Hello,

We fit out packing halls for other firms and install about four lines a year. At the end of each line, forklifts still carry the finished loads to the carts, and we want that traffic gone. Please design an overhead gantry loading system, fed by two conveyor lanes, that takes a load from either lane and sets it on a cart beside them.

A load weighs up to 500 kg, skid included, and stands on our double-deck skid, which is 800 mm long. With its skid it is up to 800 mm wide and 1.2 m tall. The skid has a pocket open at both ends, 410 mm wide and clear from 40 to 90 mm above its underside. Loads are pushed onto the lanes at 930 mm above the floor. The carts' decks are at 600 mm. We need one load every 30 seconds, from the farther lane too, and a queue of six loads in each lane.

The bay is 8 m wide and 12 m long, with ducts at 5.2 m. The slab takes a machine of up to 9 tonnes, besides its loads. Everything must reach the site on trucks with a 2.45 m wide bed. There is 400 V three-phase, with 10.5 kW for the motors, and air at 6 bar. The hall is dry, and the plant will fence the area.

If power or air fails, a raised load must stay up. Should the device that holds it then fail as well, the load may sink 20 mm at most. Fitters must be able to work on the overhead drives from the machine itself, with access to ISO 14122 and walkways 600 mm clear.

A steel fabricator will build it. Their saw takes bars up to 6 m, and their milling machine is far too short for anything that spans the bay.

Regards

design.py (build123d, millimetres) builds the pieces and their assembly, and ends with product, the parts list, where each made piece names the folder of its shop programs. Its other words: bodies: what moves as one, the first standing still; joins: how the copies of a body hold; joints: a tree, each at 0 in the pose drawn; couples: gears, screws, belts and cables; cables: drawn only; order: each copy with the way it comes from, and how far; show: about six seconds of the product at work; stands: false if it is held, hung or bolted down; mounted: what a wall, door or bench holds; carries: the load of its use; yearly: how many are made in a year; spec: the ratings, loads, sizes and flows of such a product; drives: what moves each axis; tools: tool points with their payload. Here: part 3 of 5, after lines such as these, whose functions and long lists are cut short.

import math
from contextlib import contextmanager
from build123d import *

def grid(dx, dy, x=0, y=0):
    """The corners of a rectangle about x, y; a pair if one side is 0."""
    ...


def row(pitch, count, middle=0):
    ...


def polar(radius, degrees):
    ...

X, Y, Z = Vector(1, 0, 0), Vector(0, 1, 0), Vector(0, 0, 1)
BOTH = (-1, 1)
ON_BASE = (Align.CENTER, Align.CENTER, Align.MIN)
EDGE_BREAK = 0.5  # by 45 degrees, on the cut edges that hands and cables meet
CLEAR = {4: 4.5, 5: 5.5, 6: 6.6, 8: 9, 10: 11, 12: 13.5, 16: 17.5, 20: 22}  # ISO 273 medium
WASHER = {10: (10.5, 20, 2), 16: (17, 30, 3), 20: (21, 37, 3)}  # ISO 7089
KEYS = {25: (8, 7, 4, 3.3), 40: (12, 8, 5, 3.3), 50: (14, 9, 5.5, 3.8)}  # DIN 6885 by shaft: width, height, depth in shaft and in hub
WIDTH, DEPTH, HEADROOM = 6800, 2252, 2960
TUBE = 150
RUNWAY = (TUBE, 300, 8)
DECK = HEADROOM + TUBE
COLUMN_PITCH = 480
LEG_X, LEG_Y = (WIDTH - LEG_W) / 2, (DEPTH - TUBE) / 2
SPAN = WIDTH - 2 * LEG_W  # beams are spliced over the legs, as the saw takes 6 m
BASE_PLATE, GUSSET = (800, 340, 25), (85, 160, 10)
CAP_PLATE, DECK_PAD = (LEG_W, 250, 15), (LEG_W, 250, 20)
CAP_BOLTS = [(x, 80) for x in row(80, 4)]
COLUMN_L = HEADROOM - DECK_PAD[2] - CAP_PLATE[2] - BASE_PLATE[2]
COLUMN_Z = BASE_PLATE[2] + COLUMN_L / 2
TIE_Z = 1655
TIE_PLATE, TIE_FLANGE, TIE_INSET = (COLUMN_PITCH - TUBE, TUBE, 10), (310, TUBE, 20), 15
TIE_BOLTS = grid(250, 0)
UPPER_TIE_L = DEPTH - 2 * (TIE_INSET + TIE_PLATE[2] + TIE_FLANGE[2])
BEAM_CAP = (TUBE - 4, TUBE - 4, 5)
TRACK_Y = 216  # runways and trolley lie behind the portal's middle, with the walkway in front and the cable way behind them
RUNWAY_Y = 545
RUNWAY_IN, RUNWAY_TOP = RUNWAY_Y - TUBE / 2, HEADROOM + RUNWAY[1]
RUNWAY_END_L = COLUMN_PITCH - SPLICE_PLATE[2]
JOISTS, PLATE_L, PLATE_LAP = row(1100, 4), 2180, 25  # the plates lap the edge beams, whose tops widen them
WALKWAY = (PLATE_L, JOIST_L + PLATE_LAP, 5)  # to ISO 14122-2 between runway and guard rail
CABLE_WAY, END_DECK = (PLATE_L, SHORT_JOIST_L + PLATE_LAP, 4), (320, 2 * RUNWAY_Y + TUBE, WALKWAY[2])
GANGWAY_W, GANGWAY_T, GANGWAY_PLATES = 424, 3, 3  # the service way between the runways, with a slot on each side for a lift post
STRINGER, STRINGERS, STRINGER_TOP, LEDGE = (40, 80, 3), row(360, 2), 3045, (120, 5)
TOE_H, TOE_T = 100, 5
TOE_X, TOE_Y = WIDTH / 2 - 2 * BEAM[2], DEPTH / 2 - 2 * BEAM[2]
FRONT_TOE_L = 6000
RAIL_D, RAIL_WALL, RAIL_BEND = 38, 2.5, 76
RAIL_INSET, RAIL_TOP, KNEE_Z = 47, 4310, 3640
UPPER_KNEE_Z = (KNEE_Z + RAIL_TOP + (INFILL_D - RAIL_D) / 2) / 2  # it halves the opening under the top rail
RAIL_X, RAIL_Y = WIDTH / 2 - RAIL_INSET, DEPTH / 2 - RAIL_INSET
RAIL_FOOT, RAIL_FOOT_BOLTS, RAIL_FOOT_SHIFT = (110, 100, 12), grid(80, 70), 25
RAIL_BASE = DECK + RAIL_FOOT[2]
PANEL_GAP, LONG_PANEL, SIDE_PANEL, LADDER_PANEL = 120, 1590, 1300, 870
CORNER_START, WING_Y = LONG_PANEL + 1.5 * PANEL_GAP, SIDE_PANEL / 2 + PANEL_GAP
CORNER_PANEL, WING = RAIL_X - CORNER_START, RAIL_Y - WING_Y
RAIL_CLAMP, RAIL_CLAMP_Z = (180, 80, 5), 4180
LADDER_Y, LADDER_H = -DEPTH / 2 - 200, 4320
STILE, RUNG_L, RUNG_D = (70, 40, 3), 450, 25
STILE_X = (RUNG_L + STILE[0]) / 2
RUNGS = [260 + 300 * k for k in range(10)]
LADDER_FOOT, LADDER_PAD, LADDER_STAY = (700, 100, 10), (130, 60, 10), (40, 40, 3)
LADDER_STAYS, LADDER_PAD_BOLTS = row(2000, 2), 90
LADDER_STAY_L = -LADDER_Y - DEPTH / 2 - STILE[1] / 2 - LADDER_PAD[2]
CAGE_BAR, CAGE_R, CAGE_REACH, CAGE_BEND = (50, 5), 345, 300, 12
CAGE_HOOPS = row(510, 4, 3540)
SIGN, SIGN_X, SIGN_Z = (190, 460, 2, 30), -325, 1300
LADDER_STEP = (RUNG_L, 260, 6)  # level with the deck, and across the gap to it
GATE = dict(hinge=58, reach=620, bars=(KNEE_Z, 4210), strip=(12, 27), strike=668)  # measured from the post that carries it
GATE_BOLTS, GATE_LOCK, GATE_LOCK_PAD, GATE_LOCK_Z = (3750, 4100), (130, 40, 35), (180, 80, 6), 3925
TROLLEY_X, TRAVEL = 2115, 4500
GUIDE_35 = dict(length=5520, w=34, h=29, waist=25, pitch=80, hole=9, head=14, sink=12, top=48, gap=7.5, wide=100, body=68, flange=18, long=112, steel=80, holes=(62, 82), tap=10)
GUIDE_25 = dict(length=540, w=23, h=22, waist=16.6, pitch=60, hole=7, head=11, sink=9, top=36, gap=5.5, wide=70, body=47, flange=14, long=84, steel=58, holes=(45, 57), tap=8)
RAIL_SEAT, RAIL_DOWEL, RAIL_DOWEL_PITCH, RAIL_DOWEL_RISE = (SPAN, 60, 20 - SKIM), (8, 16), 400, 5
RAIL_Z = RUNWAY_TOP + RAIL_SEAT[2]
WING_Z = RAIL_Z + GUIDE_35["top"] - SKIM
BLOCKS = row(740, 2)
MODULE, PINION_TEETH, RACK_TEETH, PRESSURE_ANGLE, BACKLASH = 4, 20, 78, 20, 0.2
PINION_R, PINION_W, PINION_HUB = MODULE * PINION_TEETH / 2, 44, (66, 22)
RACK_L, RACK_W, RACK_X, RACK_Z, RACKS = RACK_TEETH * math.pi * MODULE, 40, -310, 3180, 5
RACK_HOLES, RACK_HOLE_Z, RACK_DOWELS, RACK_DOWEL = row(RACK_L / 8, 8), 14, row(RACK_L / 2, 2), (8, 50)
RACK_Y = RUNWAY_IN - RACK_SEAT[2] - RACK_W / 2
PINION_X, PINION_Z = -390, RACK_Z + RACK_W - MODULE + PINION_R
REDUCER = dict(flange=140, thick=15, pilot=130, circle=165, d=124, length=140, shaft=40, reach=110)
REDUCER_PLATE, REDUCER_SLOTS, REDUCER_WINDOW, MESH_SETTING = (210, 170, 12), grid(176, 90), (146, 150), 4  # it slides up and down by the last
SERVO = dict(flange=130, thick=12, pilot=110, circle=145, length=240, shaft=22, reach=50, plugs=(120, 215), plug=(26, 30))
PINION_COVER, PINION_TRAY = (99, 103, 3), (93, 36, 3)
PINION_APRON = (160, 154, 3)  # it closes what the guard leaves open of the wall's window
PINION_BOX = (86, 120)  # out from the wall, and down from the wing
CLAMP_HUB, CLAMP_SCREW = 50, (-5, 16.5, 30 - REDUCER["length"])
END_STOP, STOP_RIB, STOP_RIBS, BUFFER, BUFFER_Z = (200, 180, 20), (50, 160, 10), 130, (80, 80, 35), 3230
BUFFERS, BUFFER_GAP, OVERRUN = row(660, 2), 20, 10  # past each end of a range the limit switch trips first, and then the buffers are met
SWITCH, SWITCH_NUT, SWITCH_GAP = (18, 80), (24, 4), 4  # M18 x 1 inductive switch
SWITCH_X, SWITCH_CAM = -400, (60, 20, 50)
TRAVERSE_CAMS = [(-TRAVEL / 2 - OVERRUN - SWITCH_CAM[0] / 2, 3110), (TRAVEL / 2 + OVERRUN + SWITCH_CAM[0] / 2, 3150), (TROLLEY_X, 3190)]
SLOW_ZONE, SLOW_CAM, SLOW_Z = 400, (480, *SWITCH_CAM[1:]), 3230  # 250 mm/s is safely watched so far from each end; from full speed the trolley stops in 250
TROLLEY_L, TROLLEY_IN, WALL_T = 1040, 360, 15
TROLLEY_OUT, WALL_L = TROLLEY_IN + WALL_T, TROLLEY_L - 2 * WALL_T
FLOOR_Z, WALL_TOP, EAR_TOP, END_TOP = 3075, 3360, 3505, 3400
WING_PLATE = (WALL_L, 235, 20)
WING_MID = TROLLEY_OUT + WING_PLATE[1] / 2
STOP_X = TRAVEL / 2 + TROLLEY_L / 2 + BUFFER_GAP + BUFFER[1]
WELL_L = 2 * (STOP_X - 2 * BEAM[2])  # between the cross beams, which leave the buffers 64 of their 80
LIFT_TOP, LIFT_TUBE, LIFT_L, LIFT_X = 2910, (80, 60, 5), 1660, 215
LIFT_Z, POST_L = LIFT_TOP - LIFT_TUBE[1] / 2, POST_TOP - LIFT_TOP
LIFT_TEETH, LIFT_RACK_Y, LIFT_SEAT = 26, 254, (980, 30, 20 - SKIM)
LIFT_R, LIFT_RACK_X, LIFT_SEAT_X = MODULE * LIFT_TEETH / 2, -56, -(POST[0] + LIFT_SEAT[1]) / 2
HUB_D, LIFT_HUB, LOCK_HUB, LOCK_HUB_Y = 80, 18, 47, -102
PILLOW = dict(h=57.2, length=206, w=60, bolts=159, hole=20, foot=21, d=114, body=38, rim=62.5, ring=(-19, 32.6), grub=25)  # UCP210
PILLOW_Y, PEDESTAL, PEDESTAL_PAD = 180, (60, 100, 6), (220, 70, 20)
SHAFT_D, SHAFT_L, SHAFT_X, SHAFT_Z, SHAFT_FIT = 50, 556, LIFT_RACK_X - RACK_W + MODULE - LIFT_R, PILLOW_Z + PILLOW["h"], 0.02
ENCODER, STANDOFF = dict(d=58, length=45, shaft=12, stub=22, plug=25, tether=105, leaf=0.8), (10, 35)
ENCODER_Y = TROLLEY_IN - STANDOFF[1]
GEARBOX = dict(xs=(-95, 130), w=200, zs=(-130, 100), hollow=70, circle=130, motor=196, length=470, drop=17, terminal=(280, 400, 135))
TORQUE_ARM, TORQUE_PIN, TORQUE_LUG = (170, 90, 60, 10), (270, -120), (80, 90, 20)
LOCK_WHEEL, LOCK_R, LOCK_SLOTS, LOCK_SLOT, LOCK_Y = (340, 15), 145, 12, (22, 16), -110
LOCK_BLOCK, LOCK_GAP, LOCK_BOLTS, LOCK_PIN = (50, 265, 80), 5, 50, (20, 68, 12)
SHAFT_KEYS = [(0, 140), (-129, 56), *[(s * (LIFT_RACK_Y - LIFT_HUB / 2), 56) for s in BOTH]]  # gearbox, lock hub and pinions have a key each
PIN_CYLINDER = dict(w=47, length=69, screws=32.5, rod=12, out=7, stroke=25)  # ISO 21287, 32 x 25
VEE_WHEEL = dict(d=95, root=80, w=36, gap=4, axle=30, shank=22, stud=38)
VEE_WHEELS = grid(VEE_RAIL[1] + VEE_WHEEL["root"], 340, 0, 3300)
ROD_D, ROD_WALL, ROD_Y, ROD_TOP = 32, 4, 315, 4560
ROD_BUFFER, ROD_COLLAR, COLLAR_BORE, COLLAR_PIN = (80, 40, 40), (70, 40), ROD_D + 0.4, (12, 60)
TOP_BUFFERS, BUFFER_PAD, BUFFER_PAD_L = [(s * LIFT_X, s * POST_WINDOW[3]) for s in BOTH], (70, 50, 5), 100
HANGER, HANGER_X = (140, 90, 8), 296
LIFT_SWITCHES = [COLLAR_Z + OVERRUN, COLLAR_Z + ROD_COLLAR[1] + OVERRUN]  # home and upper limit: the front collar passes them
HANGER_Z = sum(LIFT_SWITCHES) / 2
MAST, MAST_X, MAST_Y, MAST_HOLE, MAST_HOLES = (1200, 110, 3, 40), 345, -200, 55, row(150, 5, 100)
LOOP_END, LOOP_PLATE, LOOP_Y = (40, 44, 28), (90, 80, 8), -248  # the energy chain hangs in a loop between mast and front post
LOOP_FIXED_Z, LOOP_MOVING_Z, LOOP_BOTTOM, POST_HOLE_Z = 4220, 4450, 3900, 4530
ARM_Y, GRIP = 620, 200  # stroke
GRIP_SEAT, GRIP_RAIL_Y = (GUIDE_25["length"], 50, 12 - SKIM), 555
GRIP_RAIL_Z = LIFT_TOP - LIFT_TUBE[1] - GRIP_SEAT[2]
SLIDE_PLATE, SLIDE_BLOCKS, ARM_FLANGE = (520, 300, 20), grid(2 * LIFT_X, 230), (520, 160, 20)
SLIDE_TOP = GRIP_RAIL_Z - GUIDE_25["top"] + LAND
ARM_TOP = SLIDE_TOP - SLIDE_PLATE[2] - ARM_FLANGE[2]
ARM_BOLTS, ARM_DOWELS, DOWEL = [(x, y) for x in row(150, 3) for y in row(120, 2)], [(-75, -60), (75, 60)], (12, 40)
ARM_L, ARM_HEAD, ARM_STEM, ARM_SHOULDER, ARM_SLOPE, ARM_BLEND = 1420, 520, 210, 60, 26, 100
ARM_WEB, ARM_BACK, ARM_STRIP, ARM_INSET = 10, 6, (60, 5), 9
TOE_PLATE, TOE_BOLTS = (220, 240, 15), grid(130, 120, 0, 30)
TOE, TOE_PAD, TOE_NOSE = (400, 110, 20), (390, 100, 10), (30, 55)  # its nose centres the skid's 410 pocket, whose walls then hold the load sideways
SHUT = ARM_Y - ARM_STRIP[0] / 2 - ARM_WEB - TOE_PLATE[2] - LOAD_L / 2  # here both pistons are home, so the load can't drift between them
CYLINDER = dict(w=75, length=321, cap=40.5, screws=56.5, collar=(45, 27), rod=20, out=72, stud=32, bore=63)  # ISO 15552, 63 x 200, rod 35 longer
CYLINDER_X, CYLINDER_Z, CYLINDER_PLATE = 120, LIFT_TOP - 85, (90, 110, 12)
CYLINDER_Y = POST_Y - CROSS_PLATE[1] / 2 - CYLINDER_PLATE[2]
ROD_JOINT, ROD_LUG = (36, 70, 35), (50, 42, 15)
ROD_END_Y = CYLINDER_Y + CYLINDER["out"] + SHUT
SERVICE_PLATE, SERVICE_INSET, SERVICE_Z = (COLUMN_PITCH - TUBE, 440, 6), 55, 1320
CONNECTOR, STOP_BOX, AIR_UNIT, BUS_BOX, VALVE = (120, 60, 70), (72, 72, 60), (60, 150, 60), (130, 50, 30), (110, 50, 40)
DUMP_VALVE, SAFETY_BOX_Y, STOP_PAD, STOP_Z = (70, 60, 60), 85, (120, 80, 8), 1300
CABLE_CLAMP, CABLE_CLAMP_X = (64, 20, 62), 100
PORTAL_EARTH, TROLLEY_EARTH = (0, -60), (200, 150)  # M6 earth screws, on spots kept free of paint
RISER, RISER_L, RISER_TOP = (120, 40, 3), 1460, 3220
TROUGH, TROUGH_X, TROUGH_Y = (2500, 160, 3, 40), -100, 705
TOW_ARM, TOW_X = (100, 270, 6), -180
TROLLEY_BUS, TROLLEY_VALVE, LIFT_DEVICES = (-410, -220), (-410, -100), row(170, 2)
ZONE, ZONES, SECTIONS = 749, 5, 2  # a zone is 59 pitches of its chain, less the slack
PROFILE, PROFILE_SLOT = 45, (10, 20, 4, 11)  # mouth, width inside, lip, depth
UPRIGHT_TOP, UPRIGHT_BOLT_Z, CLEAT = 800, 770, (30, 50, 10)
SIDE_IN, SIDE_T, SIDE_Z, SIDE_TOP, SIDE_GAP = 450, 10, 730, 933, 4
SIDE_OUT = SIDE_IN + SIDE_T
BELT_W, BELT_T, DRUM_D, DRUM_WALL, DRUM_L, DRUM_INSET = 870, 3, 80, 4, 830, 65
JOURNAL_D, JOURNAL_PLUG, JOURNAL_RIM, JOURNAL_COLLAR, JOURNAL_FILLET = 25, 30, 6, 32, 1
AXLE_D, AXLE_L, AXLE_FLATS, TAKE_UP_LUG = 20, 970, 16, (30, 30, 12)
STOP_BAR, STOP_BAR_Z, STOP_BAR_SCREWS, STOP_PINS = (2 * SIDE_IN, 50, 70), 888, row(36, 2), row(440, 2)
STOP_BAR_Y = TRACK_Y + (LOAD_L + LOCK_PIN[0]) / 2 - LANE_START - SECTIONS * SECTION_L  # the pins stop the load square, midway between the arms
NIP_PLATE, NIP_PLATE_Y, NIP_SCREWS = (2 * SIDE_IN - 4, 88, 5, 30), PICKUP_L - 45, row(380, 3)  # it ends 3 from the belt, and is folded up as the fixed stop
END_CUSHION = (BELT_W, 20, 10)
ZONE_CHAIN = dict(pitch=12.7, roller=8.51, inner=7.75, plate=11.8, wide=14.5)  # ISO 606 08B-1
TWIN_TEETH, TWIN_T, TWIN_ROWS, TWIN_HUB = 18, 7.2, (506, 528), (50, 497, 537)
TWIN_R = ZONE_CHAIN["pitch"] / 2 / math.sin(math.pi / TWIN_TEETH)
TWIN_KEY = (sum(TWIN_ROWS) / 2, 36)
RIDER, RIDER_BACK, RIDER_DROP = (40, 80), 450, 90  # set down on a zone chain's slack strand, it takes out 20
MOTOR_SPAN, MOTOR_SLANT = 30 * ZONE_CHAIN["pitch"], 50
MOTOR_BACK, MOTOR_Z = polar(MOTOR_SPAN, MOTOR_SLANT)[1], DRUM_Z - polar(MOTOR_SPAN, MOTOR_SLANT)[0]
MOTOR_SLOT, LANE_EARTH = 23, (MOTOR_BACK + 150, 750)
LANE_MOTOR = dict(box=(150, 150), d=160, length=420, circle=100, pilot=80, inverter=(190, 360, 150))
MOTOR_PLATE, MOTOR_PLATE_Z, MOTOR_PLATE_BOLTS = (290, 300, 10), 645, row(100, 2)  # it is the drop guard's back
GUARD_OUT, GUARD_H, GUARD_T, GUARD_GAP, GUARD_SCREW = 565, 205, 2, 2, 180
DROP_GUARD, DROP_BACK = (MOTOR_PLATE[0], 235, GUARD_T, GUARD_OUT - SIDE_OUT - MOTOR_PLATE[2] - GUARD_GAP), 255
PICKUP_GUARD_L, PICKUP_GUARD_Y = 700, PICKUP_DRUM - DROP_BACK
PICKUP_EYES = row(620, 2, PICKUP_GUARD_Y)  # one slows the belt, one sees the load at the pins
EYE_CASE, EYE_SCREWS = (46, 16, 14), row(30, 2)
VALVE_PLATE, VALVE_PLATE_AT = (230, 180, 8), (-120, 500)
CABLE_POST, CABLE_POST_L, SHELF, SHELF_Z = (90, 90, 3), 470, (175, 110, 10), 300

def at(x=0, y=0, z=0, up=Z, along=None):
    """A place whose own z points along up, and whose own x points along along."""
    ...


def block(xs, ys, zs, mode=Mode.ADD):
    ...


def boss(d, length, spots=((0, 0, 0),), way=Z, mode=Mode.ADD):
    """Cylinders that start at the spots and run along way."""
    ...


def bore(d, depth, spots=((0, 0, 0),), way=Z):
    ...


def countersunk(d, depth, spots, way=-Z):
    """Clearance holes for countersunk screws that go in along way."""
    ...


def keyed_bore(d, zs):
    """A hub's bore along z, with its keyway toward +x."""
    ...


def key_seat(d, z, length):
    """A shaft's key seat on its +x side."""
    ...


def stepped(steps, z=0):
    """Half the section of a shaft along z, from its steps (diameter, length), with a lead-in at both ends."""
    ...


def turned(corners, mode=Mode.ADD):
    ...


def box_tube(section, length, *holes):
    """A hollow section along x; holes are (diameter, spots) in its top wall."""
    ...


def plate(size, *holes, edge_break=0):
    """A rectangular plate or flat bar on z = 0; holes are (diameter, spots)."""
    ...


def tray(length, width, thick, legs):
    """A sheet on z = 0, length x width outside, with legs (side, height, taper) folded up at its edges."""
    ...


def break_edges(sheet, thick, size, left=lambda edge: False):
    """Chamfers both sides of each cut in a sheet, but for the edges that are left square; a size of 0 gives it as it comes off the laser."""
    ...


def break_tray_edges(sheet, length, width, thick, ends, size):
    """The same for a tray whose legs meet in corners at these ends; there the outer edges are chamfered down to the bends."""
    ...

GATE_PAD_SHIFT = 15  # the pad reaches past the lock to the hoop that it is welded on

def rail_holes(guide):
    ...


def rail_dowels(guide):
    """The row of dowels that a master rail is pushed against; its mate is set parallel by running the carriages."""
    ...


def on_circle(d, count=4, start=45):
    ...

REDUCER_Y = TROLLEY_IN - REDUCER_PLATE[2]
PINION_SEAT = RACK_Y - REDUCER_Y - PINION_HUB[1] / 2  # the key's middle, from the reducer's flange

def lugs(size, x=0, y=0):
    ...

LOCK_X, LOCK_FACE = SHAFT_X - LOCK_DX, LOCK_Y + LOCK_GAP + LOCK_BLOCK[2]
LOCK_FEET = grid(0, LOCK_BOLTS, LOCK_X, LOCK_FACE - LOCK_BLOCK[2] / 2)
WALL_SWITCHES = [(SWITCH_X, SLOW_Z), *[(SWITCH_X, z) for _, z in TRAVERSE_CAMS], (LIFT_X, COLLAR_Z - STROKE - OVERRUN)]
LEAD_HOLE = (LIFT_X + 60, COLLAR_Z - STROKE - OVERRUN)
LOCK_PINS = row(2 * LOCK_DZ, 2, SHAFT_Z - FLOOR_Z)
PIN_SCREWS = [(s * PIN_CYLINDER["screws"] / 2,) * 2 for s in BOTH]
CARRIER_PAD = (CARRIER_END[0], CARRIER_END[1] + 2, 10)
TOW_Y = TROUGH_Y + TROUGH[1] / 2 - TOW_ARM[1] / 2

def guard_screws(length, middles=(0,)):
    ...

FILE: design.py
def make_twin_sprocket():
    hub, low, high = TWIN_HUB
    seat, tip = ZONE_CHAIN["roller"] / 2 + 0.05, TWIN_R + 2.5
    with BuildPart() as sprocket:
        for z in TWIN_ROWS:
            with BuildSketch(Plane.XY.offset(z)):
                Circle(tip)
                with PolarLocations(TWIN_R, TWIN_TEETH):
                    Circle(seat, mode=Mode.SUBTRACT)
                    Polygon(polar(seat, -125), (4, -seat - 2), (4, seat + 2), polar(seat, 125), align=None, mode=Mode.SUBTRACT)
            extrude(amount=TWIN_T / 2, both=True)
        boss(hub, high - low, [(0, 0, low)])
        keyed_bore(JOURNAL_D, (low, high))
        bore(6, hub, [(0, 0, TWIN_KEY[0])], -X)
    return sprocket.part


def chain_loop(span):
    """A closed chain round sprockets at the origin and at x = span; its plates are drawn as bands"""
    c, links = ZONE_CHAIN, round(span / ZONE_CHAIN["pitch"])
    rollers = [(span * k / links, s * TWIN_R) for k in range(links + 1) for s in BOTH]
    for k in range(1, TWIN_TEETH // 2):
        x, y = polar(TWIN_R, 360 * k / TWIN_TEETH - 90)
        rollers += [(span + x, y), (-x, y)]
    with BuildPart() as chain:
        with BuildSketch():
            with Locations((span / 2, 0)):
                SlotCenterToCenter(span, 2 * TWIN_R + c["plate"])
                SlotCenterToCenter(span, 2 * TWIN_R - c["plate"], mode=Mode.SUBTRACT)
        extrude(amount=c["wide"] / 2, both=True)
        block((-span, 2 * span), row(span, 2), row(c["inner"], 2), Mode.SUBTRACT)
        boss(c["roller"], c["inner"], [(x, y, -c["inner"] / 2) for x, y in rollers])
    return chain.part


def make_zone_chain():
    return chain_loop(ZONE)


def make_motor_chain():
    return chain_loop(MOTOR_SPAN)


def make_chain_rider():
    with BuildPart() as rider:
        turned(stepped([RIDER]))
        bore(CLEAR[10], RIDER[1])
    return rider.part


def make_lane_gearmotor():
    m = LANE_MOTOR
    with BuildPart() as case:
        boss(*m["box"], way=-Z)
        boss(m["d"] - 20, m["length"], way=-Z)
        boss(m["d"], m["length"] / 4, [(0, 0, -m["length"])])  # fan cowl
        boss(m["pilot"] - 0.2, 5)
        block(row(m["d"] - 40, 2), row(m["inverter"][2] + 60, 2), (-m["inverter"][0], -m["inverter"][1]))  # inverter and plugs
        bore(JOURNAL_D + 0.06, 40, [(0, 0, 5)], -Z)
        bore(100.2, 25.1, [(0, 0, -29.95)], -Z)  # the output wheel's room
        bore(8, 18, [(x, y, 0) for x, y in on_circle(m["circle"])], -Z)
    return case.part


def make_lane_motor_shaft():
    with BuildPart() as shaft:
        turned(stepped([(100, 25), (JOURNAL_D - SHAFT_FIT, 30 + TWIN_HUB[2] - SIDE_OUT)], -55))
        key_seat(JOURNAL_D, TWIN_KEY[0] - SIDE_OUT, TWIN_KEY[1])
    return shaft.part


def make_motor_plate():
    x, y = DROP_BACK - MOTOR_BACK, MOTOR_Z - MOTOR_PLATE_Z
    with BuildPart() as mount:
        with BuildSketch():
            Rectangle(*MOTOR_PLATE[:2])
            with Locations(*[(x + dx, UPRIGHT_BOLT_Z - MOTOR_PLATE_Z) for dx in MOTOR_PLATE_BOLTS]):
                SlotOverall(MOTOR_SLOT, CLEAR[10], rotation=90, mode=Mode.SUBTRACT)  # to tension the chain
        extrude(amount=MOTOR_PLATE[2])
        bore(LANE_MOTOR["pilot"] + 0.5, MOTOR_PLATE[2], [(x, y, 0)])
        bore(CLEAR[8], MOTOR_PLATE[2], [(x + u, y + v, 0) for u, v in on_circle(LANE_MOTOR["circle"])])
    return mount.part


def chain_guard(edge_break, *ends, length=ZONE, drop=None, eyes=()):
    """A channel that closes on the side rail above and below the chains; it is notched for sensors, uprights and, at drop, the motor chain."""
    deep, seams = GUARD_OUT - SIDE_OUT, [end.X * length / 2 for end in (X, -X) if end not in ends]
    with BuildPart() as guard:
        tray(length - GUARD_GAP, GUARD_H, GUARD_T, [(Y, deep + SIDE_T), (-Y, deep - 1), *[(end, deep - GUARD_GAP) for end in ends]])
        for x in (*seams, *eyes):
            block(row(EYE_CASE[0] + 2 * GUARD_GAP, 2, x), (0, GUARD_H), (deep - SIDE_T / 2, GUARD_OUT), Mode.SUBTRACT)
        for x in seams:
            block(row(PROFILE + 2 * GUARD_GAP, 2, x), (-GUARD_H, 0), (deep - PROFILE - GUARD_GAP, GUARD_OUT), Mode.SUBTRACT)
        if drop is not None:
            block(row(DROP_GUARD[0] + GUARD_GAP, 2, drop), (-GUARD_H, 0), (GUARD_OUT - TWIN_ROWS[1], GUARD_OUT), Mode.SUBTRACT)
        break_tray_edges(guard, length - GUARD_GAP, GUARD_H, GUARD_T, ends, edge_break)
        bore(CLEAR[5], GUARD_T, [(x, GUARD_H / 2, deep + SIDE_T / 2) for x in guard_screws(length)], -Y)
    return guard.part


def make_pickup_guard(edge_break=EDGE_BREAK):
    return chain_guard(edge_break, X, -X, length=PICKUP_GUARD_L, drop=0, eyes=[y - PICKUP_GUARD_Y for y in PICKUP_EYES])


def make_middle_guard(edge_break=EDGE_BREAK):
    return chain_guard(edge_break)


def make_left_end_guard(edge_break=EDGE_BREAK):
    return chain_guard(edge_break, -X)


def make_right_end_guard(edge_break=EDGE_BREAK):
    return chain_guard(edge_break, X)


DROP_X = ZONE / 2 - DRUM_INSET - DROP_BACK


def make_left_drive_guard(edge_break=EDGE_BREAK):
    return chain_guard(edge_break, -X, drop=-DROP_X)


def make_right_drive_guard(edge_break=EDGE_BREAK):
    return chain_guard(edge_break, X, drop=DROP_X)


def make_drop_guard():
    *size, rim = DROP_GUARD
    with BuildPart() as guard:
        tray(*size, [(X, rim), (-X, rim), (-Y, rim)])
    return guard.part


def make_light_sensor():
    with BuildPart() as sensor:
        Box(*EYE_CASE, align=ON_BASE)
        bore(CLEAR[5], EYE_CASE[2], [(x, 0, 0) for x in EYE_SCREWS])
    return sensor.part


def make_reflector():
    return make_light_sensor()


def make_stop_bar():
    half = STOP_BAR[2] / 2
    with BuildPart() as bar:
        Box(*STOP_BAR)
        bore(LOCK_PIN[0], 2 * half, [(x, 0, -half) for x in STOP_PINS])
        bore(5, 18, [(x + dx, dy, -half) for x in STOP_PINS for dx, dy in PIN_SCREWS])
        bore(6, 16, [(x, 0, half) for x in NIP_SCREWS], -Z)
        for s in BOTH:
            bore(8, 22, [(s * SIDE_IN, 0, z) for z in STOP_BAR_SCREWS], -s * X)
    return bar.part


NIP_HOLES = [(x, STOP_BAR_Y - NIP_PLATE_Y, NIP_PLATE[2]) for x in NIP_SCREWS]


def make_nip_plate(edge_break=EDGE_BREAK):
    *size, rim = NIP_PLATE
    with BuildPart() as filler:
        tray(*size, [(Y, rim)])
        break_edges(filler, size[2], edge_break)
        bore(CLEAR[LOCK_PIN[0]], size[2], [(x, STOP_BAR_Y - NIP_PLATE_Y, 0) for x in STOP_PINS])
        countersunk(6, size[2], NIP_HOLES)
    return filler.part


def make_end_cushion():
    return plate(END_CUSHION)


def make_valve_plate():
    return plate(VALVE_PLATE, (5, lugs(VALVE, 0, VALVE[1] / 2)))


def make_shelf():
    return plate(SHELF)

def make_cable_post():
    return box_tube(CABLE_POST, CABLE_POST_L)


def make_post_plug():
    width, _, wall = CABLE_POST
    with BuildPart() as plug:
        with BuildSketch():
            RectangleRounded(width, width, 2 * wall)
        extrude(amount=30)
        with BuildSketch():
            RectangleRounded(width - 2 * wall, width - 2 * wall, wall)
        extrude(amount=-20)
    return plug.part


# ---------------------------------------------------------------- assembly plan

PLACES, STANDARD, BODIES = {}, {}, {"frame": []}
JOINS, JOINTS, COUPLES, DRIVES, MOUNTED, ORDER, GROUPS = [], [], [], [], [], [], []
site = {"place": Location(), "body": "frame", "steps": ORDER}
TRACK, TROLLEY = at(0, TRACK_Y), at(TROLLEY_X, TRACK_Y)


def point(x, y, z):
    return [round(v, 3) for v in (site["place"] * Pos(x, y, z)).position]


def heading(way, place=Location()):
    place = site["place"] * place
    return [round(v, 6) + 0.0 for v in (place * Pos(way)).position - place.position]


def coming(way, travel, path, place=Location()):
    """How something comes in: along path, from way, or along its own z."""
    return {"path": [heading(move) for move in path]} if path else {"from": heading(way) if way else heading(Z, place), "travel": travel}


@contextmanager
def working(place=Location(), body=None):
    """What is fitted inside is measured from place and moves with body."""
    before = dict(site)
    site.update(place=site["place"] * place, body=body or site["body"])
    yield
    site.update(before)


@contextmanager
def group(name, way=Z, travel=300, path=None):
    """What is fitted inside is built aside, and then brought in from way."""
    GROUPS.append(name)
    name, outer = f"{name} {GROUPS.count(name)}", site["steps"]
    site["steps"] = []
    yield
    outer += [{"group": name, "steps": site["steps"]}, {"put": ["@" + name], **coming(way, travel, path)}]
    site["steps"] = outer


def copy_of(piece, place, body=None):
    PLACES.setdefault(piece, []).append(site["place"] * place)
    name = f"{piece}-{len(PLACES[piece])}"
    BODIES.setdefault(body or site["body"], []).append(name)
    return name


def fit(piece, *places, way=None, travel=100, path=None, body=None, in_place=None, **joins):
    """One step: copies come in from way or along path (else along their own z), and are joined to the copies named by weld, glue and so on."""
    names = [copy_of(piece, place, body) for place in places]
    how = {"in_place": in_place} if in_place else coming(way, travel, path, places[0])
    site["steps"].append({"put": list(names), **how})
    JOINS.extend([name, other, kind] for kind, others in joins.items() for other in others for name in names)
    return names


def fit_unit(parts, place, way=None, travel=100, path=None):
    """One step: the parts (piece, body) of a bought unit that moves."""
    names = [copy_of(piece, place, body) for piece, body in parts]
    site["steps"].append({"put": names, **coming(way, travel, path, place)})
    return names


def fasten(kind, d, length, places, **how):
    """One step of standard fasteners; nuts and washers have no length."""
    size = f"M{d}x{length}" if length else f"M{d}"
    standard = {"Cap screw": "ISO4762", "Countersunk screw": "ISO10642", "Bolt": "ISO4017", "Set screw": "ISO4026", "Nut": "ISO4032", "Washer": "ISO7089"}[kind]
    STANDARD[f"{kind} {size}"] = {"bought": f"{standard} {size}"}
    return fit(f"{kind} {size}", *places, **{"travel": (length or 2 * d) + 3, **how})


def fit_key(shaft, length, place, *zs):
    """Keys in the seats of the shaft that lies at place."""
    width, height, depth, _ = KEYS[shaft]
    name = f"Key {width}x{height}x{length}"
    STANDARD[name] = {"bought": f"parallel key DIN6885 A {width} x {height} x {length}, steel C45", "material": "steel C45", "finish": "steel"}
    return fit(name, *[place * at(shaft / 2 - depth, 0, z, X, Z) for z in zs], travel=15)


def joint(name, kind, spot, axis, span=None):
    """A joint on the body in hand, that moves the body of the same name."""
    JOINTS.append({"name": name, "type": kind, "on": site["body"], "moves": name, "at": point(*spot), "axis": heading(axis), **({"range": span} if span else {})})
    return name


def fit_device(piece, size, place):
    fit(piece, place)
    fasten("Cap screw", 5, 12, [place * Pos(x, y, 5) for x, y in lugs(size)])


def fit_stop_button(place, post):
    fit("Stop pad", place, weld=post)
    fit_device("Stop button", STOP_BOX, place * Pos(0, 0, STOP_PAD[2]))


def side_frame(ladder_side):
    """Two twin-column legs, welded together by their ties."""
    top = BASE_PLATE[2] + COLUMN_L
    with group("side frame"):
        ties = {}
        for s in BOTH:
            with group("leg", s * Y), working(at(0, s * LEG_Y, 0, Z, -s * X)):
                base, columns = fit("Base plate", at()), []
                MOUNTED.extend(base)
                for k in BOTH:
                    piece = "Ladder column" if ladder_side and s < 0 else "Column"
                    column = fit(piece, at(k * COLUMN_PITCH / 2, 0, COLUMN_Z, -Y, -k * Z), way=Z, weld=base + ties.get(-k, []))
                    fit("Gusset", *[at(k * COLUMN_PITCH / 2 - j * GUSSET[2] / 2, j * TUBE / 2, BASE_PLATE[2], j * X, j * Y) for j in BOTH], way=Z, weld=base + column)
                    columns += column
                tie = fit("Leg tie", at(0, 0, TIE_Z), way=-Y, travel=200, weld=columns)
                fit("Tie plate", at(0, TIE_INSET - TUBE / 2, TIE_Z + TUBE, Y), way=-Y, weld=columns + tie)
                fit("Cap plate", at(0, (CAP_PLATE[1] - TUBE) / 2, top), weld=columns)
                if s < 0:
                    fit_stop_button(at(BOTH[ladder_side] * COLUMN_PITCH / 2, TUBE / 2, STOP_Z, Y), [columns[ladder_side]])
                if ladder_side and s > 0:
                    fit("Service plate", at(0, SERVICE_INSET, SERVICE_Z, -Y), way=-Y, travel=200, weld=columns)
                    fit("Cable riser", at(-COLUMN_PITCH / 2, -(TUBE + RISER[1]) / 2, RISER_TOP - RISER_L / 2, -Y, Z), weld=columns[:1])
            if s < 0:
                ties = {k: fit("Side tie", at(k * COLUMN_PITCH / 2, 0, TIE_Z, Z, Y), way=Y, weld=[column]) for k, column in zip(BOTH, columns)}
    with group("upper tie"):
        tie = fit("Upper tie", at(0, 0, TIE_Z + TUBE, Z, Y))
        for s in BOTH:
            fit("Tie flange", at(0, s * UPPER_TIE_L / 2, TIE_Z + TUBE, s * Y), weld=tie)
    for s in BOTH:
        fasten("Bolt", 16, 30, [at(x, s * (DEPTH / 2 - TIE_INSET), TIE_Z + TUBE, s * Y) for x, _ in TIE_BOLTS])


def deck_frame():
    """Edge beams, runways and joists, welded into one frame, with seats, stops, plates and toe boards."""
    z, runway_z, inner_x, outer_x = HEADROOM + TUBE / 2, HEADROOM + RUNWAY[1] / 2, (SPAN + TUBE) / 2, (WIDTH - TUBE) / 2
    with group("deck frame"):
        runway, joists, ends, edge, corners, cross, end_beam, end_deck = {}, {}, {}, {}, {}, {}, {}, {}
        for s in BOTH:
            with group("deck half", s * Y):
                runway_y, face_y = TRACK_Y + s * RUNWAY_Y, TRACK_Y + s * RUNWAY_IN
                runway[s] = fit("Runway beam", at(0, runway_y, runway_z))
                joist_piece, joist_y = "Joist" if s < 0 else "Short joist", (runway_y + s * LEG_Y) / 2
                joists[s] = fit(joist_piece, *[at(x, joist_y, z, Z, Y) for x in JOISTS], way=s * Y, weld=runway[s])
                edge[s] = fit("Front beam" if s < 0 else "Rear beam", at(0, s * LEG_Y, z, Z, -s * X), way=s * Y, weld=joists[s])
                for k in BOTH:
                    splice = fit("Splice plate", at(k * SPAN / 2, runway_y, runway_z, k * X), weld=runway[s])
                    ends[s, k] = fit("Runway end", at(k * (WIDTH / 2 - TUBE - RUNWAY_END_L / 2), runway_y, z), way=k * X, weld=splice + cross.get(k, []))
                    joist = fit(joist_piece, at(k * inner_x, joist_y, z, Z, Y), way=s * Y, travel=10, weld=ends[s, k])
                    corners[s, k] = fit("Corner beam", at(k * (LEG_X - BEAM_CAP[2] / 2), s * LEG_Y, z), way=s * Y, travel=200, weld=edge[s] + joist)
                    fit("Beam cap", at(k * (WIDTH / 2 - BEAM_CAP[2]), s * LEG_Y, z, k * X), weld=corners[s, k])
                    fit("Deck pad", at(k * LEG_X, s * (DEPTH - DECK_PAD[1]) / 2, HEADROOM - DECK_PAD[2], Z, -s * X), way=-Z, weld=corners[s, k] + joist)
                fit("Rail seat", at(0, runway_y, RUNWAY_TOP, Z, s * X), weld=runway[s])
                fit("Ledge", at(0, face_y - s * LEDGE[0] / 2, STRINGER_TOP + GANGWAY_T - LEDGE[1]), way=-s * Y, weld=runway[s])
                if s > 0:
                    fit("Rack seat", at(RACK_X, face_y, RACK_Z + RACK_HOLE_Z, -Y), weld=runway[s])
                else:
                    fit("Switch cam", *[at(SWITCH_X + x, face_y, level, Y) for x, level in TRAVERSE_CAMS], weld=runway[s])
                    fit("Slow cam", *[at(x, face_y, SLOW_Z, Y) for x in row(TRAVEL - 2 * SLOW_ZONE + SLOW_CAM[0], 2, SWITCH_X)], weld=runway[s])
            if s < 0:
                cross = {k: fit("Cross beam", at(k * (WELL_L + TUBE) / 2, TRACK_Y, z, Z, Y), way=Y, weld=ends[s, k]) for k in BOTH}
        stringers = fit("Stringer", *[at(0, TRACK_Y + y, STRINGER_TOP - STRINGER[1] / 2) for y in STRINGERS], travel=350, weld=cross[-1] + cross[1])
        for x in row(WELL_L // GANGWAY_PLATES, GANGWAY_PLATES):
            fit("Gangway plate", at(x, TRACK_Y, STRINGER_TOP), travel=250, weld=stringers)
        for k in BOTH:
            end_beam[k] = fit("End beam", at(k * outer_x, 0, z, Z, k * Y), way=k * X, travel=200, weld=[c for s in BOTH for c in corners[s, k] + ends[s, k]])
            with working(TRACK):
                for middle in BUFFERS:
                    stop = fit("End stop", at(k * STOP_X, middle, DECK + END_STOP[1] / 2, k * X, k * Y), way=Z, weld=cross[k])
                    ribs = [at(k * (STOP_X + END_STOP[2]), y + k * STOP_RIB[2] / 2, DECK, -k * Y, k * X) for y in row(STOP_RIBS, 2, middle)]
                    fit("Stop rib", *ribs, way=Z, travel=250, weld=stop + cross[k])
                end_deck[k] = fit("End deck plate", at(k * (1.5 * PLATE_L - END_DECK[0] / 2), 0, DECK), travel=250, weld=cross[k] + end_beam[k])
            fit("End toe board", at(k * TOE_X, 0, DECK + TOE_H / 2, -k * X), way=Z, weld=end_beam[k])
        walkway, plates = [], []
        for k in (-1, 0, 1):
            under = [joist for joist, x in zip(joists[-1], JOISTS) if abs(x - k * PLATE_L) < PLATE_L / 2]
            with working(at(k * PLATE_L, TRACK_Y, DECK)):
                walkway = fit("Walkway plate", at(0, -RUNWAY_Y - (TUBE + WALKWAY[1]) / 2), weld=edge[-1] + runway[-1] + under + walkway + end_deck.get(k, []))
                plates += fit("Cable way plate", at(0, RUNWAY_Y + (TUBE + CABLE_WAY[1]) / 2), weld=edge[1] + runway[1])
        for k, x in enumerate(row(TROUGH[0], 2, TROUGH_X)):
            trough = fit("Cable trough", at(x, TRACK_Y + TROUGH_Y, DECK + CABLE_WAY[2]), weld=plates[k : k + 2])
        fit("Carrier pad", at(0, TRACK_Y + TROUGH_Y, CARRIER_LOW - CARRIER_PAD[2]), weld=trough)
        fit("Front toe board", at(TOE_X - TOE_T - FRONT_TOE_L / 2, -TOE_Y, DECK + TOE_H / 2, Y), way=Z, travel=150, weld=edge[-1])
        for k in BOTH:
            fit("Rear toe board", at(k * (TOE_X - TOE_T) / 2, TOE_Y, DECK + TOE_H / 2, -Y), way=Z, travel=150, weld=edge[1])
    fasten("Bolt", 20, 35, [at(k * LEG_X + x, s * ((DEPTH - CAP_PLATE[1]) / 2 - y), BASE_PLATE[2] + COLUMN_L, -Z) for k in BOTH for s in BOTH for x, y in CAP_BOLTS])


def rail_panel(kind, x, y, along, length, wing=0):
    """A welded panel whose first leg stands at x, y."""
    inward = math.copysign(RAIL_FOOT_SHIFT, -Z.cross(along).dot(Vector(x, y)))
    last = at(length - RAIL_FOOT_SHIFT, wing, -RAIL_FOOT[2], Z, Y) if wing else at(length, inward, -RAIL_FOOT[2])
    feet = [at(0, inward, -RAIL_FOOT[2]), last][: 1 if kind == "Grab" else 2]
    with working(at(x, y, RAIL_BASE, Z, along)):
        with group("rail panel", travel=150):
            hoop = fit(f"{kind} hoop" if not wing else "Right corner hoop" if wing > 0 else "Left corner hoop", at())
            knees = [at(0, 0, z - RAIL_BASE, -Z if wing < 0 else Z) for z in (KNEE_Z, UPPER_KNEE_Z)]
            fit(f"{kind} knee rail", *knees, way=-Z, travel=900, weld=hoop)
            fit("Rail foot", *feet, way=-Z, weld=hoop)
        fasten("Cap screw", 10, 25, [foot * Pos(dx, dy, RAIL_FOOT[2]) for foot in feet for dx, dy in RAIL_FOOT_BOLTS], travel=300)
    return hoop


GATE_POST = at(-CORNER_START - LADDER_PANEL, -RAIL_Y, along=-X)
GATE_LOCK_FACE = GATE_POST * at(GATE["strike"], RAIL_D / 2, GATE_LOCK_Z, -Y, Z)
DECK_STOP = at(RAIL_D / 2 - RAIL_X, -SIDE_PANEL / 2, GATE_LOCK_Z, X)


def ladder_gate(grab_hoop):
    """It opens toward the deck and shuts by itself; its lock lets go only when the drives stand without torque."""
    fit("Gate lock pad", GATE_LOCK_FACE * Pos(0, -GATE_PAD_SHIFT, -GATE_LOCK_PAD[2]), way=-Y, weld=grab_hoop)
    fit_device("Gate lock", GATE_LOCK, GATE_LOCK_FACE)
    with working(GATE_POST):
        name = joint("gate", "hinge", (GATE["hinge"], 0, GATE_LOCK_Z), -Z, [0, 90])
        JOINTS[-1]["holds_by"] = "hand"
        fit_unit([("Gate bracket", None), ("Gate", name)], at(), path=[8 * X, -150 * Y])
        fasten("Bolt", 8, 50, [at(-RAIL_D / 2, 0, z, -X) for z in GATE_BOLTS])


def guard_rails():
    for s in BOTH:
        for k in BOTH:
            rail_panel("Long", k * PANEL_GAP / 2, s * RAIL_Y, k * X, LONG_PANEL)
            if s > 0 or k > 0:
                rail_panel("Corner", k * CORNER_START, s * RAIL_Y, k * X, CORNER_PANEL, -s * k * WING)
        side = rail_panel("Side", s * RAIL_X, -SIDE_PANEL / 2, Y, SIDE_PANEL)
        if s < 0:
            fit_stop_button(DECK_STOP, side)
    rail_panel("Ladder", -CORNER_START, -RAIL_Y, -X, LADDER_PANEL)
    ladder_gate(rail_panel("Grab", -RAIL_X, -WING_Y, -Y, WING))
    across = [at(x, s * RAIL_Y, RAIL_CLAMP_Z, -Y) for s in BOTH for x in row(LONG_PANEL + PANEL_GAP, 3)]
    along = [at(s * RAIL_X, y, RAIL_CLAMP_Z, X) for s in BOTH for y in row(SIDE_PANEL + PANEL_GAP, 2)]
    for gaps in (across, along):
        behind = [gap * Rot(180, 0, 0) for gap in gaps]
        for side in (gaps, behind):
            fit("Rail clamp", *[gap * Pos(0, 0, RAIL_D / 2) for gap in side])
        fit("Clamp spacer", *[gap * at(0, 0, RAIL_D / 2, X, -Z) for gap in gaps], way=Z, travel=200)
        fasten("Bolt", 10, 60, [gap * Pos(0, 0, RAIL_D / 2 + RAIL_CLAMP[2]) for gap in gaps])
        fasten("Nut", 10, 0, [gap * Pos(0, 0, RAIL_D / 2 + RAIL_CLAMP[2]) for gap in behind])


def ladder():
    pad_y = STILE[1] / 2 + LADDER_STAY_L
    with working(at(-LEG_X, LADDER_Y)):
        with group("ladder", -Y):
            foot, stiles = fit("Ladder foot", at()), []
            for k in BOTH:
                stile = fit("Ladder stile", at(k * STILE_X, 0, LADDER_FOOT[2] + LADDER_H / 2, Y, Z), way=Z, weld=foot)
                for z in LADDER_STAYS:
                    stay = fit("Ladder stay", at(k * STILE_X, pad_y - LADDER_STAY_L / 2, COLUMN_Z + z, Z, Y), way=Y, weld=stile)
                    fit("Ladder pad", at(k * STILE_X, pad_y, COLUMN_Z + z, Y, Z), weld=stay)
                stiles += stile
            fit("Rung", *[at(0, 0, z) for z in RUNGS], way=-Y, weld=stiles)
            fit("Ladder step", at(0, (LADDER_STEP[1] - STILE[1]) / 2, DECK), way=Y, weld=stiles)
            hoops = fit("Cage hoop", *[at(0, 0, z) for z in CAGE_HOOPS], way=-Y, weld=stiles)
            for out in (X, -Y, -X):
                spot = Vector(0, -CAGE_REACH, sum(CAGE_HOOPS) / len(CAGE_HOOPS)) + out * (CAGE_R + CAGE_BAR[1] / 2)
                fit("Cage strap", at(*spot, out, Z), weld=hoops)
            fit("Sign plate", at(SIGN_X, -STILE[1] / 2 - SIGN[3], SIGN_Z, Y), way=-Y, weld=stiles[:1])
        fasten("Bolt", 8, 20, [at(k * STILE_X, pad_y, z, -Y) for k in BOTH for stay in LADDER_STAYS for z in row(LADDER_PAD_BOLTS, 2, COLUMN_Z + stay)])


def fit_switch(place, seat, holder):
    """A switch is screwed into its holder to its gap, and locked by thread locker and by a nut on the face that lies seat behind its tip."""
    fit("Proximity switch", place, travel=70, glue=[holder])
    fit("Switch nut", place * Pos(0, 0, seat), travel=80)


def fit_pin(name, place):
    """A pin that a spring puts out and air draws back; its cylinder is screwed to the face at place."""
    c = PIN_CYLINDER
    with working(place):
        joint(name, "slide", (0, 0, 0), Z, [0, c["stroke"]])
        with group("pin with cylinder", -Z, 55):
            by = fit_unit([("Pin cylinder", None), ("Pin cylinder rod", name)], at())
            fit("Lock pin", at(0, 0, c["out"]), travel=20, body=name)
        fasten("Cap screw", 5, 80, [at(x, y, -c["length"], -Z) for x, y in PIN_SCREWS])
    DRIVES.append({"joint": name, "by": by, "rated": 35, "peak": 380, "speed": 100})  # the spring, and the air against it


def fit_rack(place):
    """A rack is screwed to its seat, and then reamed and dowelled with it."""
    rack = fit("Rack", place)
    fasten("Cap screw", 8, 50, [place * at(x, -RACK_W / 2, RACK_HOLE_Z, -Y) for x in RACK_HOLES])
    fit("Rack dowel", *[place * at(x, RACK_DOWEL[1] - RACK_W / 2, RACK_HOLE_Z, -Y) for x in RACK_DOWELS], travel=60, press=rack)
    return rack


def fit_rail_dowels(guide, rail, seat):
    fit("Rail dowel", *[rail * Pos(x, y, RAIL_DOWEL_RISE - RAIL_DOWEL[1]) for x, y in rail_dowels(guide)], travel=30, press=seat)


def runway_gear():
    fit_rail_dowels(GUIDE_35, at(0, RUNWAY_Y, RAIL_Z), ["Rail seat-2"])
    for s in BOTH:
        rail = at(0, s * RUNWAY_Y, RAIL_Z)
        fit("Traverse rail", rail)
        fasten("Cap screw", 8, 30, [rail * Pos(x, 0, GUIDE_35["h"] - GUIDE_35["sink"]) for x in rail_holes(GUIDE_35)])
        for x in BLOCKS:
            fit("Traverse block", rail * Pos(TROLLEY_X + x, 0, 0), way=X, travel=GUIDE_35["length"] / 2 + GUIDE_35["long"] - TROLLEY_X - x, body="traverse")
    racks = [fit_rack(at(middle, RACK_Y, RACK_Z))[0] for middle in row(RACK_L, RACKS, RACK_X)]
    for k in BOTH:
        fit("Buffer", *[at(k * STOP_X, y, BUFFER_Z, -k * X) for y in BUFFERS], travel=45)  # they meet the trolley at its end walls
    return racks


JACK = at(PINION_X - 45, REDUCER_Y + REDUCER_PLATE[2] / 2, WALL_TOP)  # its bolt sets the pinion's backlash


def trolley_frame():
    under = FLOOR_Z - WALL_T
    floor = fit("Trolley floor", at(0, 0, under))
    for s in BOTH:
        pedestal = fit("Pedestal", at(SHAFT_X, s * PILLOW_Y, FLOOR_Z + PEDESTAL[1] / 2), weld=floor)
        fit("Pedestal pad", at(SHAFT_X, s * PILLOW_Y, FLOOR_Z + PEDESTAL[1]), weld=pedestal)
    fit("Torque lug", at(SHAFT_X + TORQUE_PIN[0], GEARBOX["w"] / 2 + TORQUE_ARM[3] + TORQUE_LUG[2], FLOOR_Z + TORQUE_LUG[1] / 2, -Y), way=Z, weld=floor)
    mast = fit("Cable mast", at(MAST_X, MAST_Y, FLOOR_Z + MAST[0] / 2, Y, Z), way=Z, weld=floor)
    fit("Switch hanger", at(HANGER_X, MAST_Y - HANGER[0] / 2, HANGER_Z, X), way=-Y, weld=mast)
    fit("Loop plate", at(HANGER_X + LOOP_PLATE[2], MAST_Y - LOOP_PLATE[1] / 2, LOOP_FIXED_Z, -X, -Z), way=-Y, weld=mast)
    walls = fit("Front wall", at(0, -TROLLEY_IN, FLOOR_Z, -Y), way=Z, weld=floor) + fit("Rear wall", at(0, TROLLEY_OUT, FLOOR_Z, -Y), way=Z, weld=floor)
    ends = fit("End wall", *[at(k * WALL_L / 2, 0, FLOOR_Z, k * X, k * Y) for k in BOTH], way=Z, travel=400, weld=floor + walls)
    for s, wall in zip(BOTH, walls):
        wing = fit("Wing plate", at(0, s * WING_MID, WING_Z + WING_PLATE[2], -Z, -s * X), way=s * Y, travel=300, weld=ends + [wall])
    fit("Tow arm", at(TOW_X, TOW_Y, WING_Z + WING_PLATE[2]), weld=wing)
    guards = fit("Pinion guard", *[at(PINION_X + x, TROLLEY_OUT, WING_Z, X) for x in (-PINION_COVER[0] / 2, PINION_TRAY[0] / 2)], way=Y, weld=wing)
    fit("Pinion cover", at(PINION_X, TROLLEY_OUT + PINION_BOX[0], WING_Z - PINION_COVER[1] / 2, Y), weld=guards)
    fit("Pinion tray", at(PINION_X, TROLLEY_OUT + PINION_TRAY[1] / 2, WING_Z - PINION_BOX[1]), way=-Z, weld=guards)
    fit("Pinion apron", at(PINION_X, TROLLEY_OUT, WING_Z - PINION_APRON[1] / 2, Y), way=Y, weld=walls[1:])
    fit("Grommet", at(LEAD_HOLE[0], -TROLLEY_OUT, LEAD_HOLE[1], -Y), press=walls[:1])
    fit("Jack lug", JACK, weld=walls[1:])
    fit("Buffer", *[at(x, y, under, -Z) for x, y in TOP_BUFFERS], travel=45)  # the lift's upper stop


def traverse_drive(rack):
    # The pinion is clocked so that a tooth stands in the rack's gap beneath it.
    rolled = math.degrees((TROLLEY_X + PINION_X - RACK_X) / PINION_R)
    with working(at(PINION_X, REDUCER_Y, PINION_Z, Y)):
        turn, motor = Rot(0, 0, 270 + rolled % (360 / PINION_TEETH)), at(0, 0, -REDUCER["length"])
        joint("pinion", "hinge", (0, 0, 0), Z)
        joint("servo rotor", "hinge", (0, 0, -REDUCER["length"]), Z)
        with group("reducer with pinion", -Z, 120):  # the pinion passes through the wall into its guard
            _, output, sun = fit_unit([("Reducer housing", None), ("Reducer output", "pinion"), ("Reducer input", "servo rotor")], at())
            PLACES["Reducer output"][-1] *= turn
            fit("Reducer plate", at(), travel=120)
            fasten("Cap screw", 10, 25, [at(x, y, REDUCER_PLATE[2]) for x, y in on_circle(REDUCER["circle"])])
            with working(turn, "pinion"):
                fit_key(REDUCER["shaft"], 56, at(), PINION_SEAT)
                pinion = fit("Pinion", at(0, 0, RACK_Y - REDUCER_Y))
                fasten("Set screw", 8, 12, [at(-REDUCER["shaft"] / 2 - 12, 0, PINION_SEAT - PINION_W / 2, -X)])
        fasten("Washer", 10, 0, [at(x, y, 0, -Z) for x, y in REDUCER_SLOTS])
        fasten("Cap screw", 10, 30, [at(x, y, -WASHER[10][2], -Z) for x, y in REDUCER_SLOTS])
        by = fit_unit([("Servo motor", None), ("Servo rotor", "servo rotor")], motor, -Z, 70)
        JOINS.append([sun, by[1], "clamp"])  # the reducer's clamping hub
        fasten("Cap screw", 6, 16, [at(*CLAMP_SCREW, -X)], travel=120, body="servo rotor")
        fasten("Cap screw", 8, 30, [motor * at(x, y, -SERVO["thick"], -Z) for x, y in on_circle(SERVO["circle"])], travel=SERVO["length"] + 40)
    fasten("Nut", 8, 0, [JACK * Pos(0, 0, TAKE_UP_LUG[2])])
    fasten("Bolt", 8, 50, [JACK * Pos(0, 0, PINION_Z + REDUCER_PLATE[1] / 2 + 50 - WALL_TOP)])
    COUPLES.append({"follows": "pinion", "drive": "traverse", "ratio": math.degrees(1 / PINION_R), "between": [*pinion, rack]})
    COUPLES.append({"follows": "servo rotor", "drive": "pinion", "ratio": 10, "between": [sun, output], "unit": True})
    DRIVES.append({"joint": "traverse", "by": by, "rated": 1520, "peak": 4560, "speed": 1250, "brake": True})  # 6.4 N m x 10 x 0.95 at 40 mm


def lift_drive(racks):
    """The cross shaft with all that it carries is lowered beside the racks; the pillow blocks' holes leave room to set the backlash."""
    shaft, side = at(up=Y), GEARBOX["w"] / 2 + TORQUE_ARM[3]
    with working(at(SHAFT_X, 0, SHAFT_Z)):
        name, pinions = joint("lift shaft", "hinge", (0, 0, 0), -Y), []
        with group("lift drive", path=[-2.5 * MODULE * X, POST_L * Z]):
            with working(body=name):
                fit("Lift shaft", shaft)
                for z, length in SHAFT_KEYS[:2]:
                    fit_key(SHAFT_D, length, shaft, z)
            by = fit_unit([("Lift gearmotor", None), ("Lift hollow shaft", name)], at(), -Y, 420)
            PLACES["Lift hollow shaft"][-1] *= shaft
            fit("Torque arm", at(0, side, 0, -Y), way=Y, travel=250)
            fasten("Cap screw", 10, 25, [at(x, side, z, Y) for x, z in on_circle(GEARBOX["circle"])])
            with working(body=name):
                with group("lock wheel", -Y, 200):
                    fit("Lock wheel", at(0, LOCK_Y, 0, -Y), way=Y, weld=fit("Lock hub", at(0, LOCK_HUB_Y, 0, -Y)))
                fasten("Set screw", 8, 12, [at(-SHAFT_D / 2 - 12, LOCK_HUB_Y - LOCK_HUB + 9, 0, -X)])
            for s, (z, length) in zip(BOTH, SHAFT_KEYS[2:]):
                fit_unit([("Pillow block", None), ("Pillow block ring", name)], at(0, s * PILLOW_Y), s * Y, 180)
                PLACES["Pillow block ring"][-1] *= at(up=s * Y, along=Z)
                with working(body=name):
                    fasten("Set screw", 8, 8, [at(0, s * (PILLOW_Y + PILLOW["grub"]), SHAFT_D / 2 + 8)])
                    fit_key(SHAFT_D, length, shaft, z)
                    pinions += fit("Lift pinion", at(0, s * LIFT_RACK_Y, 0, s * Y))
                    fasten("Set screw", 8, 12, [at(-SHAFT_D / 2 - 12, s * (LIFT_RACK_Y - (PINION_W + LIFT_HUB) / 2), 0, -X)])
        feet = [at(x, y, PILLOW["foot"] - PILLOW["h"]) for x, y in grid(PILLOW["bolts"], 2 * PILLOW_Y)]
        fasten("Washer", 16, 0, feet)
        fasten("Cap screw", 16, 40, [foot * Pos(0, 0, WASHER[16][2]) for foot in feet])
        fasten("Bolt", 16, 50, [at(TORQUE_PIN[0], side + TORQUE_LUG[2], TORQUE_PIN[1], Y)])
        fasten("Nut", 16, 0, [at(TORQUE_PIN[0], GEARBOX["w"] / 2, TORQUE_PIN[1], -Y)], path=[-22 * Y, 80 * X, 150 * Y])
        fit_unit([("Encoder", None), ("Encoder hub", name)], at(0, ENCODER_Y, 0, -Y), path=[ENCODER["stub"] * Y, -18 * X, 90 * Z, -80 * Y, POST_L * Z])
        fasten("Set screw", 4, 6, [at(0, ENCODER_Y - ENCODER["length"] + 5, ENCODER["shaft"] / 2 + 6)], body=name)
        fit("Standoff", at(0, ENCODER_Y, ENCODER["tether"], Y), path=[30 * Z, -80 * Y, POST_L * Z])
        fasten("Cap screw", 5, 25, [at(0, TROLLEY_OUT, ENCODER["tether"], Y)])
        fasten("Cap screw", 5, 12, [at(0, ENCODER_Y - ENCODER["leaf"], ENCODER["tether"], -Y)], path=[-40 * Y, POST_L * Z])
    COUPLES.extend({"follows": name, "drive": "lift", "ratio": math.degrees(1 / LIFT_R), "between": list(pair)} for pair in zip(pinions, racks))
    DRIVES.append({"joint": "lift", "by": by, "rated": 12600, "peak": 20000, "speed": 300, "brake": True})  # 655 N m at 52 mm


def guide_wheels(level, spots):
    wheels = []
    for s in BOTH:
        for x, z in spots:
            name = joint(f"{level} guide wheel {len(wheels) + 1}", "hinge", (x, s * (TROLLEY_IN - VEE_WHEEL["gap"] - VEE_WHEEL["w"] / 2), z), Y)
            _, wheel = fit_unit([("Guide stud", None), ("Guide wheel", name)], at(x, s * TROLLEY_IN, z, -s * Y), travel=45)
            wheels.append((name, wheel, s, x))
        fasten("Nut", 20, 0, [at(x, s * TROLLEY_OUT, z, s * Y) for x, z in spots])
    return wheels


def trolley(rack):
    with group("trolley", travel=1400):
        trolley_frame()
        wheels = guide_wheels("lower", VEE_WHEELS[::2])
        wheels += guide_wheels("upper", VEE_WHEELS[1::2])
        with group("lift lock", travel=400):
            fit("Lock block", at(LOCK_X, LOCK_FACE, FLOOR_Z, -Y))
            for name, z, s in zip(("lower lock pin", "upper lock pin"), LOCK_PINS, BOTH):
                fit_pin(name, at(LOCK_X, LOCK_FACE, FLOOR_Z + z, -Y, -s * Z))
        fasten("Countersunk screw", 12, 35, [at(x, y, FLOOR_Z - WALL_T, -Z) for x, y in LOCK_FEET])
        fit_device("Fieldbus box", BUS_BOX, at(*TROLLEY_BUS, FLOOR_Z))
        fit_device("Valve", VALVE, at(*TROLLEY_VALVE, FLOOR_Z))
        fit_device("Cable clamp", CABLE_CLAMP, at(CABLE_CLAMP_X, -PILLOW_Y, FLOOR_Z, Z, Y))
        traverse_drive(rack)
        *outward, (x, z) = WALL_SWITCHES
        by_cam, by_collar, by_rod = RUNWAY_IN - SWITCH_CAM[2] - SWITCH_GAP, ROD_Y + ROD_COLLAR[0] / 2 + SWITCH_GAP, LIFT_X + ROD_COLLAR[0] / 2 + SWITCH_GAP
        for u, v in outward:
            fit_switch(at(u, -by_cam, v, Y), by_cam - TROLLEY_IN, "Front wall-1")
        fit_switch(at(x, -by_collar, z, -Y), TROLLEY_OUT - by_collar, "Front wall-1")
        for level in LIFT_SWITCHES:
            fit_switch(at(by_rod, -ROD_Y, level, X), HANGER_X + HANGER[2] - by_rod, "Switch hanger-1")
        fasten("Cap screw", 6, 12, [at(*TROLLEY_EARTH, FLOOR_Z)])
    fasten("Cap screw", 10, 35, [at(x, y, WING_Z + WING_PLATE[2]) for s in BOTH for b in BLOCKS for x, y in grid(*GUIDE_35["holes"], b, s * RUNWAY_Y)])
    return wheels

def gripper_side(name):
    """The front half of the gripper; the rear one is the same, turned round."""
    face = at(CYLINDER_X, -CYLINDER_Y, CYLINDER_Z, -Y)
    joint(name, "slide", (0, -ARM_Y, SLIDE_TOP), Y, [SHUT - GRIP, SHUT])
    rails = [at(x, -GRIP_RAIL_Y, GRIP_RAIL_Z, -Z, Y) for x in row(2 * LIFT_X, 2)]
    fit("Grip rail", *rails)
    fasten("Cap screw", 6, 22, [rail * Pos(x, 0, GUIDE_25["h"] - GUIDE_25["sink"]) for rail in rails for x in rail_holes(GUIDE_25)])
    by = fit_unit([("Grip cylinder", None), ("Grip cylinder rod", name)], face, Y, 290)
    fasten("Cap screw", 8, 25, [face * Pos(x, y, CYLINDER_PLATE[2]) for x, y in grid(CYLINDER["screws"], CYLINDER["screws"])])
    DRIVES.append({"joint": name, "by": by, "rated": 1680, "peak": 1870, "speed": 100})
    lug_y, under = -ROD_END_Y - ROD_JOINT[1], SLIDE_TOP - SLIDE_PLATE[2]
    with working(body=name):
        fit("Rod joint", at(CYLINDER_X, -ROD_END_Y, CYLINDER_Z, -Y), travel=40)
        with group("arm slide", -Y, 400):
            fit("Rod lug", at(CYLINDER_X, lug_y, SLIDE_TOP + ROD_LUG[1] / 2, -Y), way=Z, weld=(slide := fit("Slide plate", at(0, -ARM_Y, under))))
            fit("Dowel", *[at(x, y - ARM_Y, ARM_TOP) for x, y in ARM_DOWELS], way=-Z, press=slide)
            fit("Grip block", *[at(x, y - ARM_Y, GRIP_RAIL_Z, -Z, Y) for x, y in SLIDE_BLOCKS], way=Z)
            fasten("Cap screw", 8, 30, [at(u, v, under, -Z) for x, y in SLIDE_BLOCKS for u, v in grid(*GUIDE_25["holes"][::-1], x, y - ARM_Y)])
        fasten("Nut", 16, 0, [at(CYLINDER_X, lug_y - ROD_LUG[2], CYLINDER_Z, -Y)])


def arm(name):
    inner, toe_z = ARM_STRIP[0] / 2 + ARM_WEB, TOE_PLATE[1] / 2 - ARM_L
    with working(at(0, -ARM_Y, ARM_TOP), name):
        with group("arm", -Z, 100):
            web = fit("Arm web", at(0, inner, 0, -Y))
            sides = fit("Arm side", at(up=-Y), at(up=Y, along=-X), way=-Y, weld=web)
            back = fit("Arm back", at(0, -ARM_STRIP[0] / 2, 0, -Y), weld=sides)
            fit("Arm flange", at(), weld=web + sides + back)
        fasten("Cap screw", 16, 40, [at(x, y, 0, -Z) for x, y in ARM_BOLTS])
        with group("toe", Y, 100), working(at(0, inner + TOE_PLATE[2])):
            back = fit("Toe plate", at(0, 0, toe_z, -Y))
            toe = fit("Toe", at(0, TOE[1] / 2, TOE[2] - ARM_L), way=Y, weld=back)
            fit("Toe pad", at(0, TOE[1] - TOE_PAD[1] / 2, 2 * TOE[2] - ARM_L), glue=toe)
        fasten("Countersunk screw", 10, 25, [at(x, inner + TOE_PLATE[2], toe_z + z, Y) for x, z in TOE_BOLTS])


GRIPS = {"front grip": at(), "rear grip": at(along=-X)}
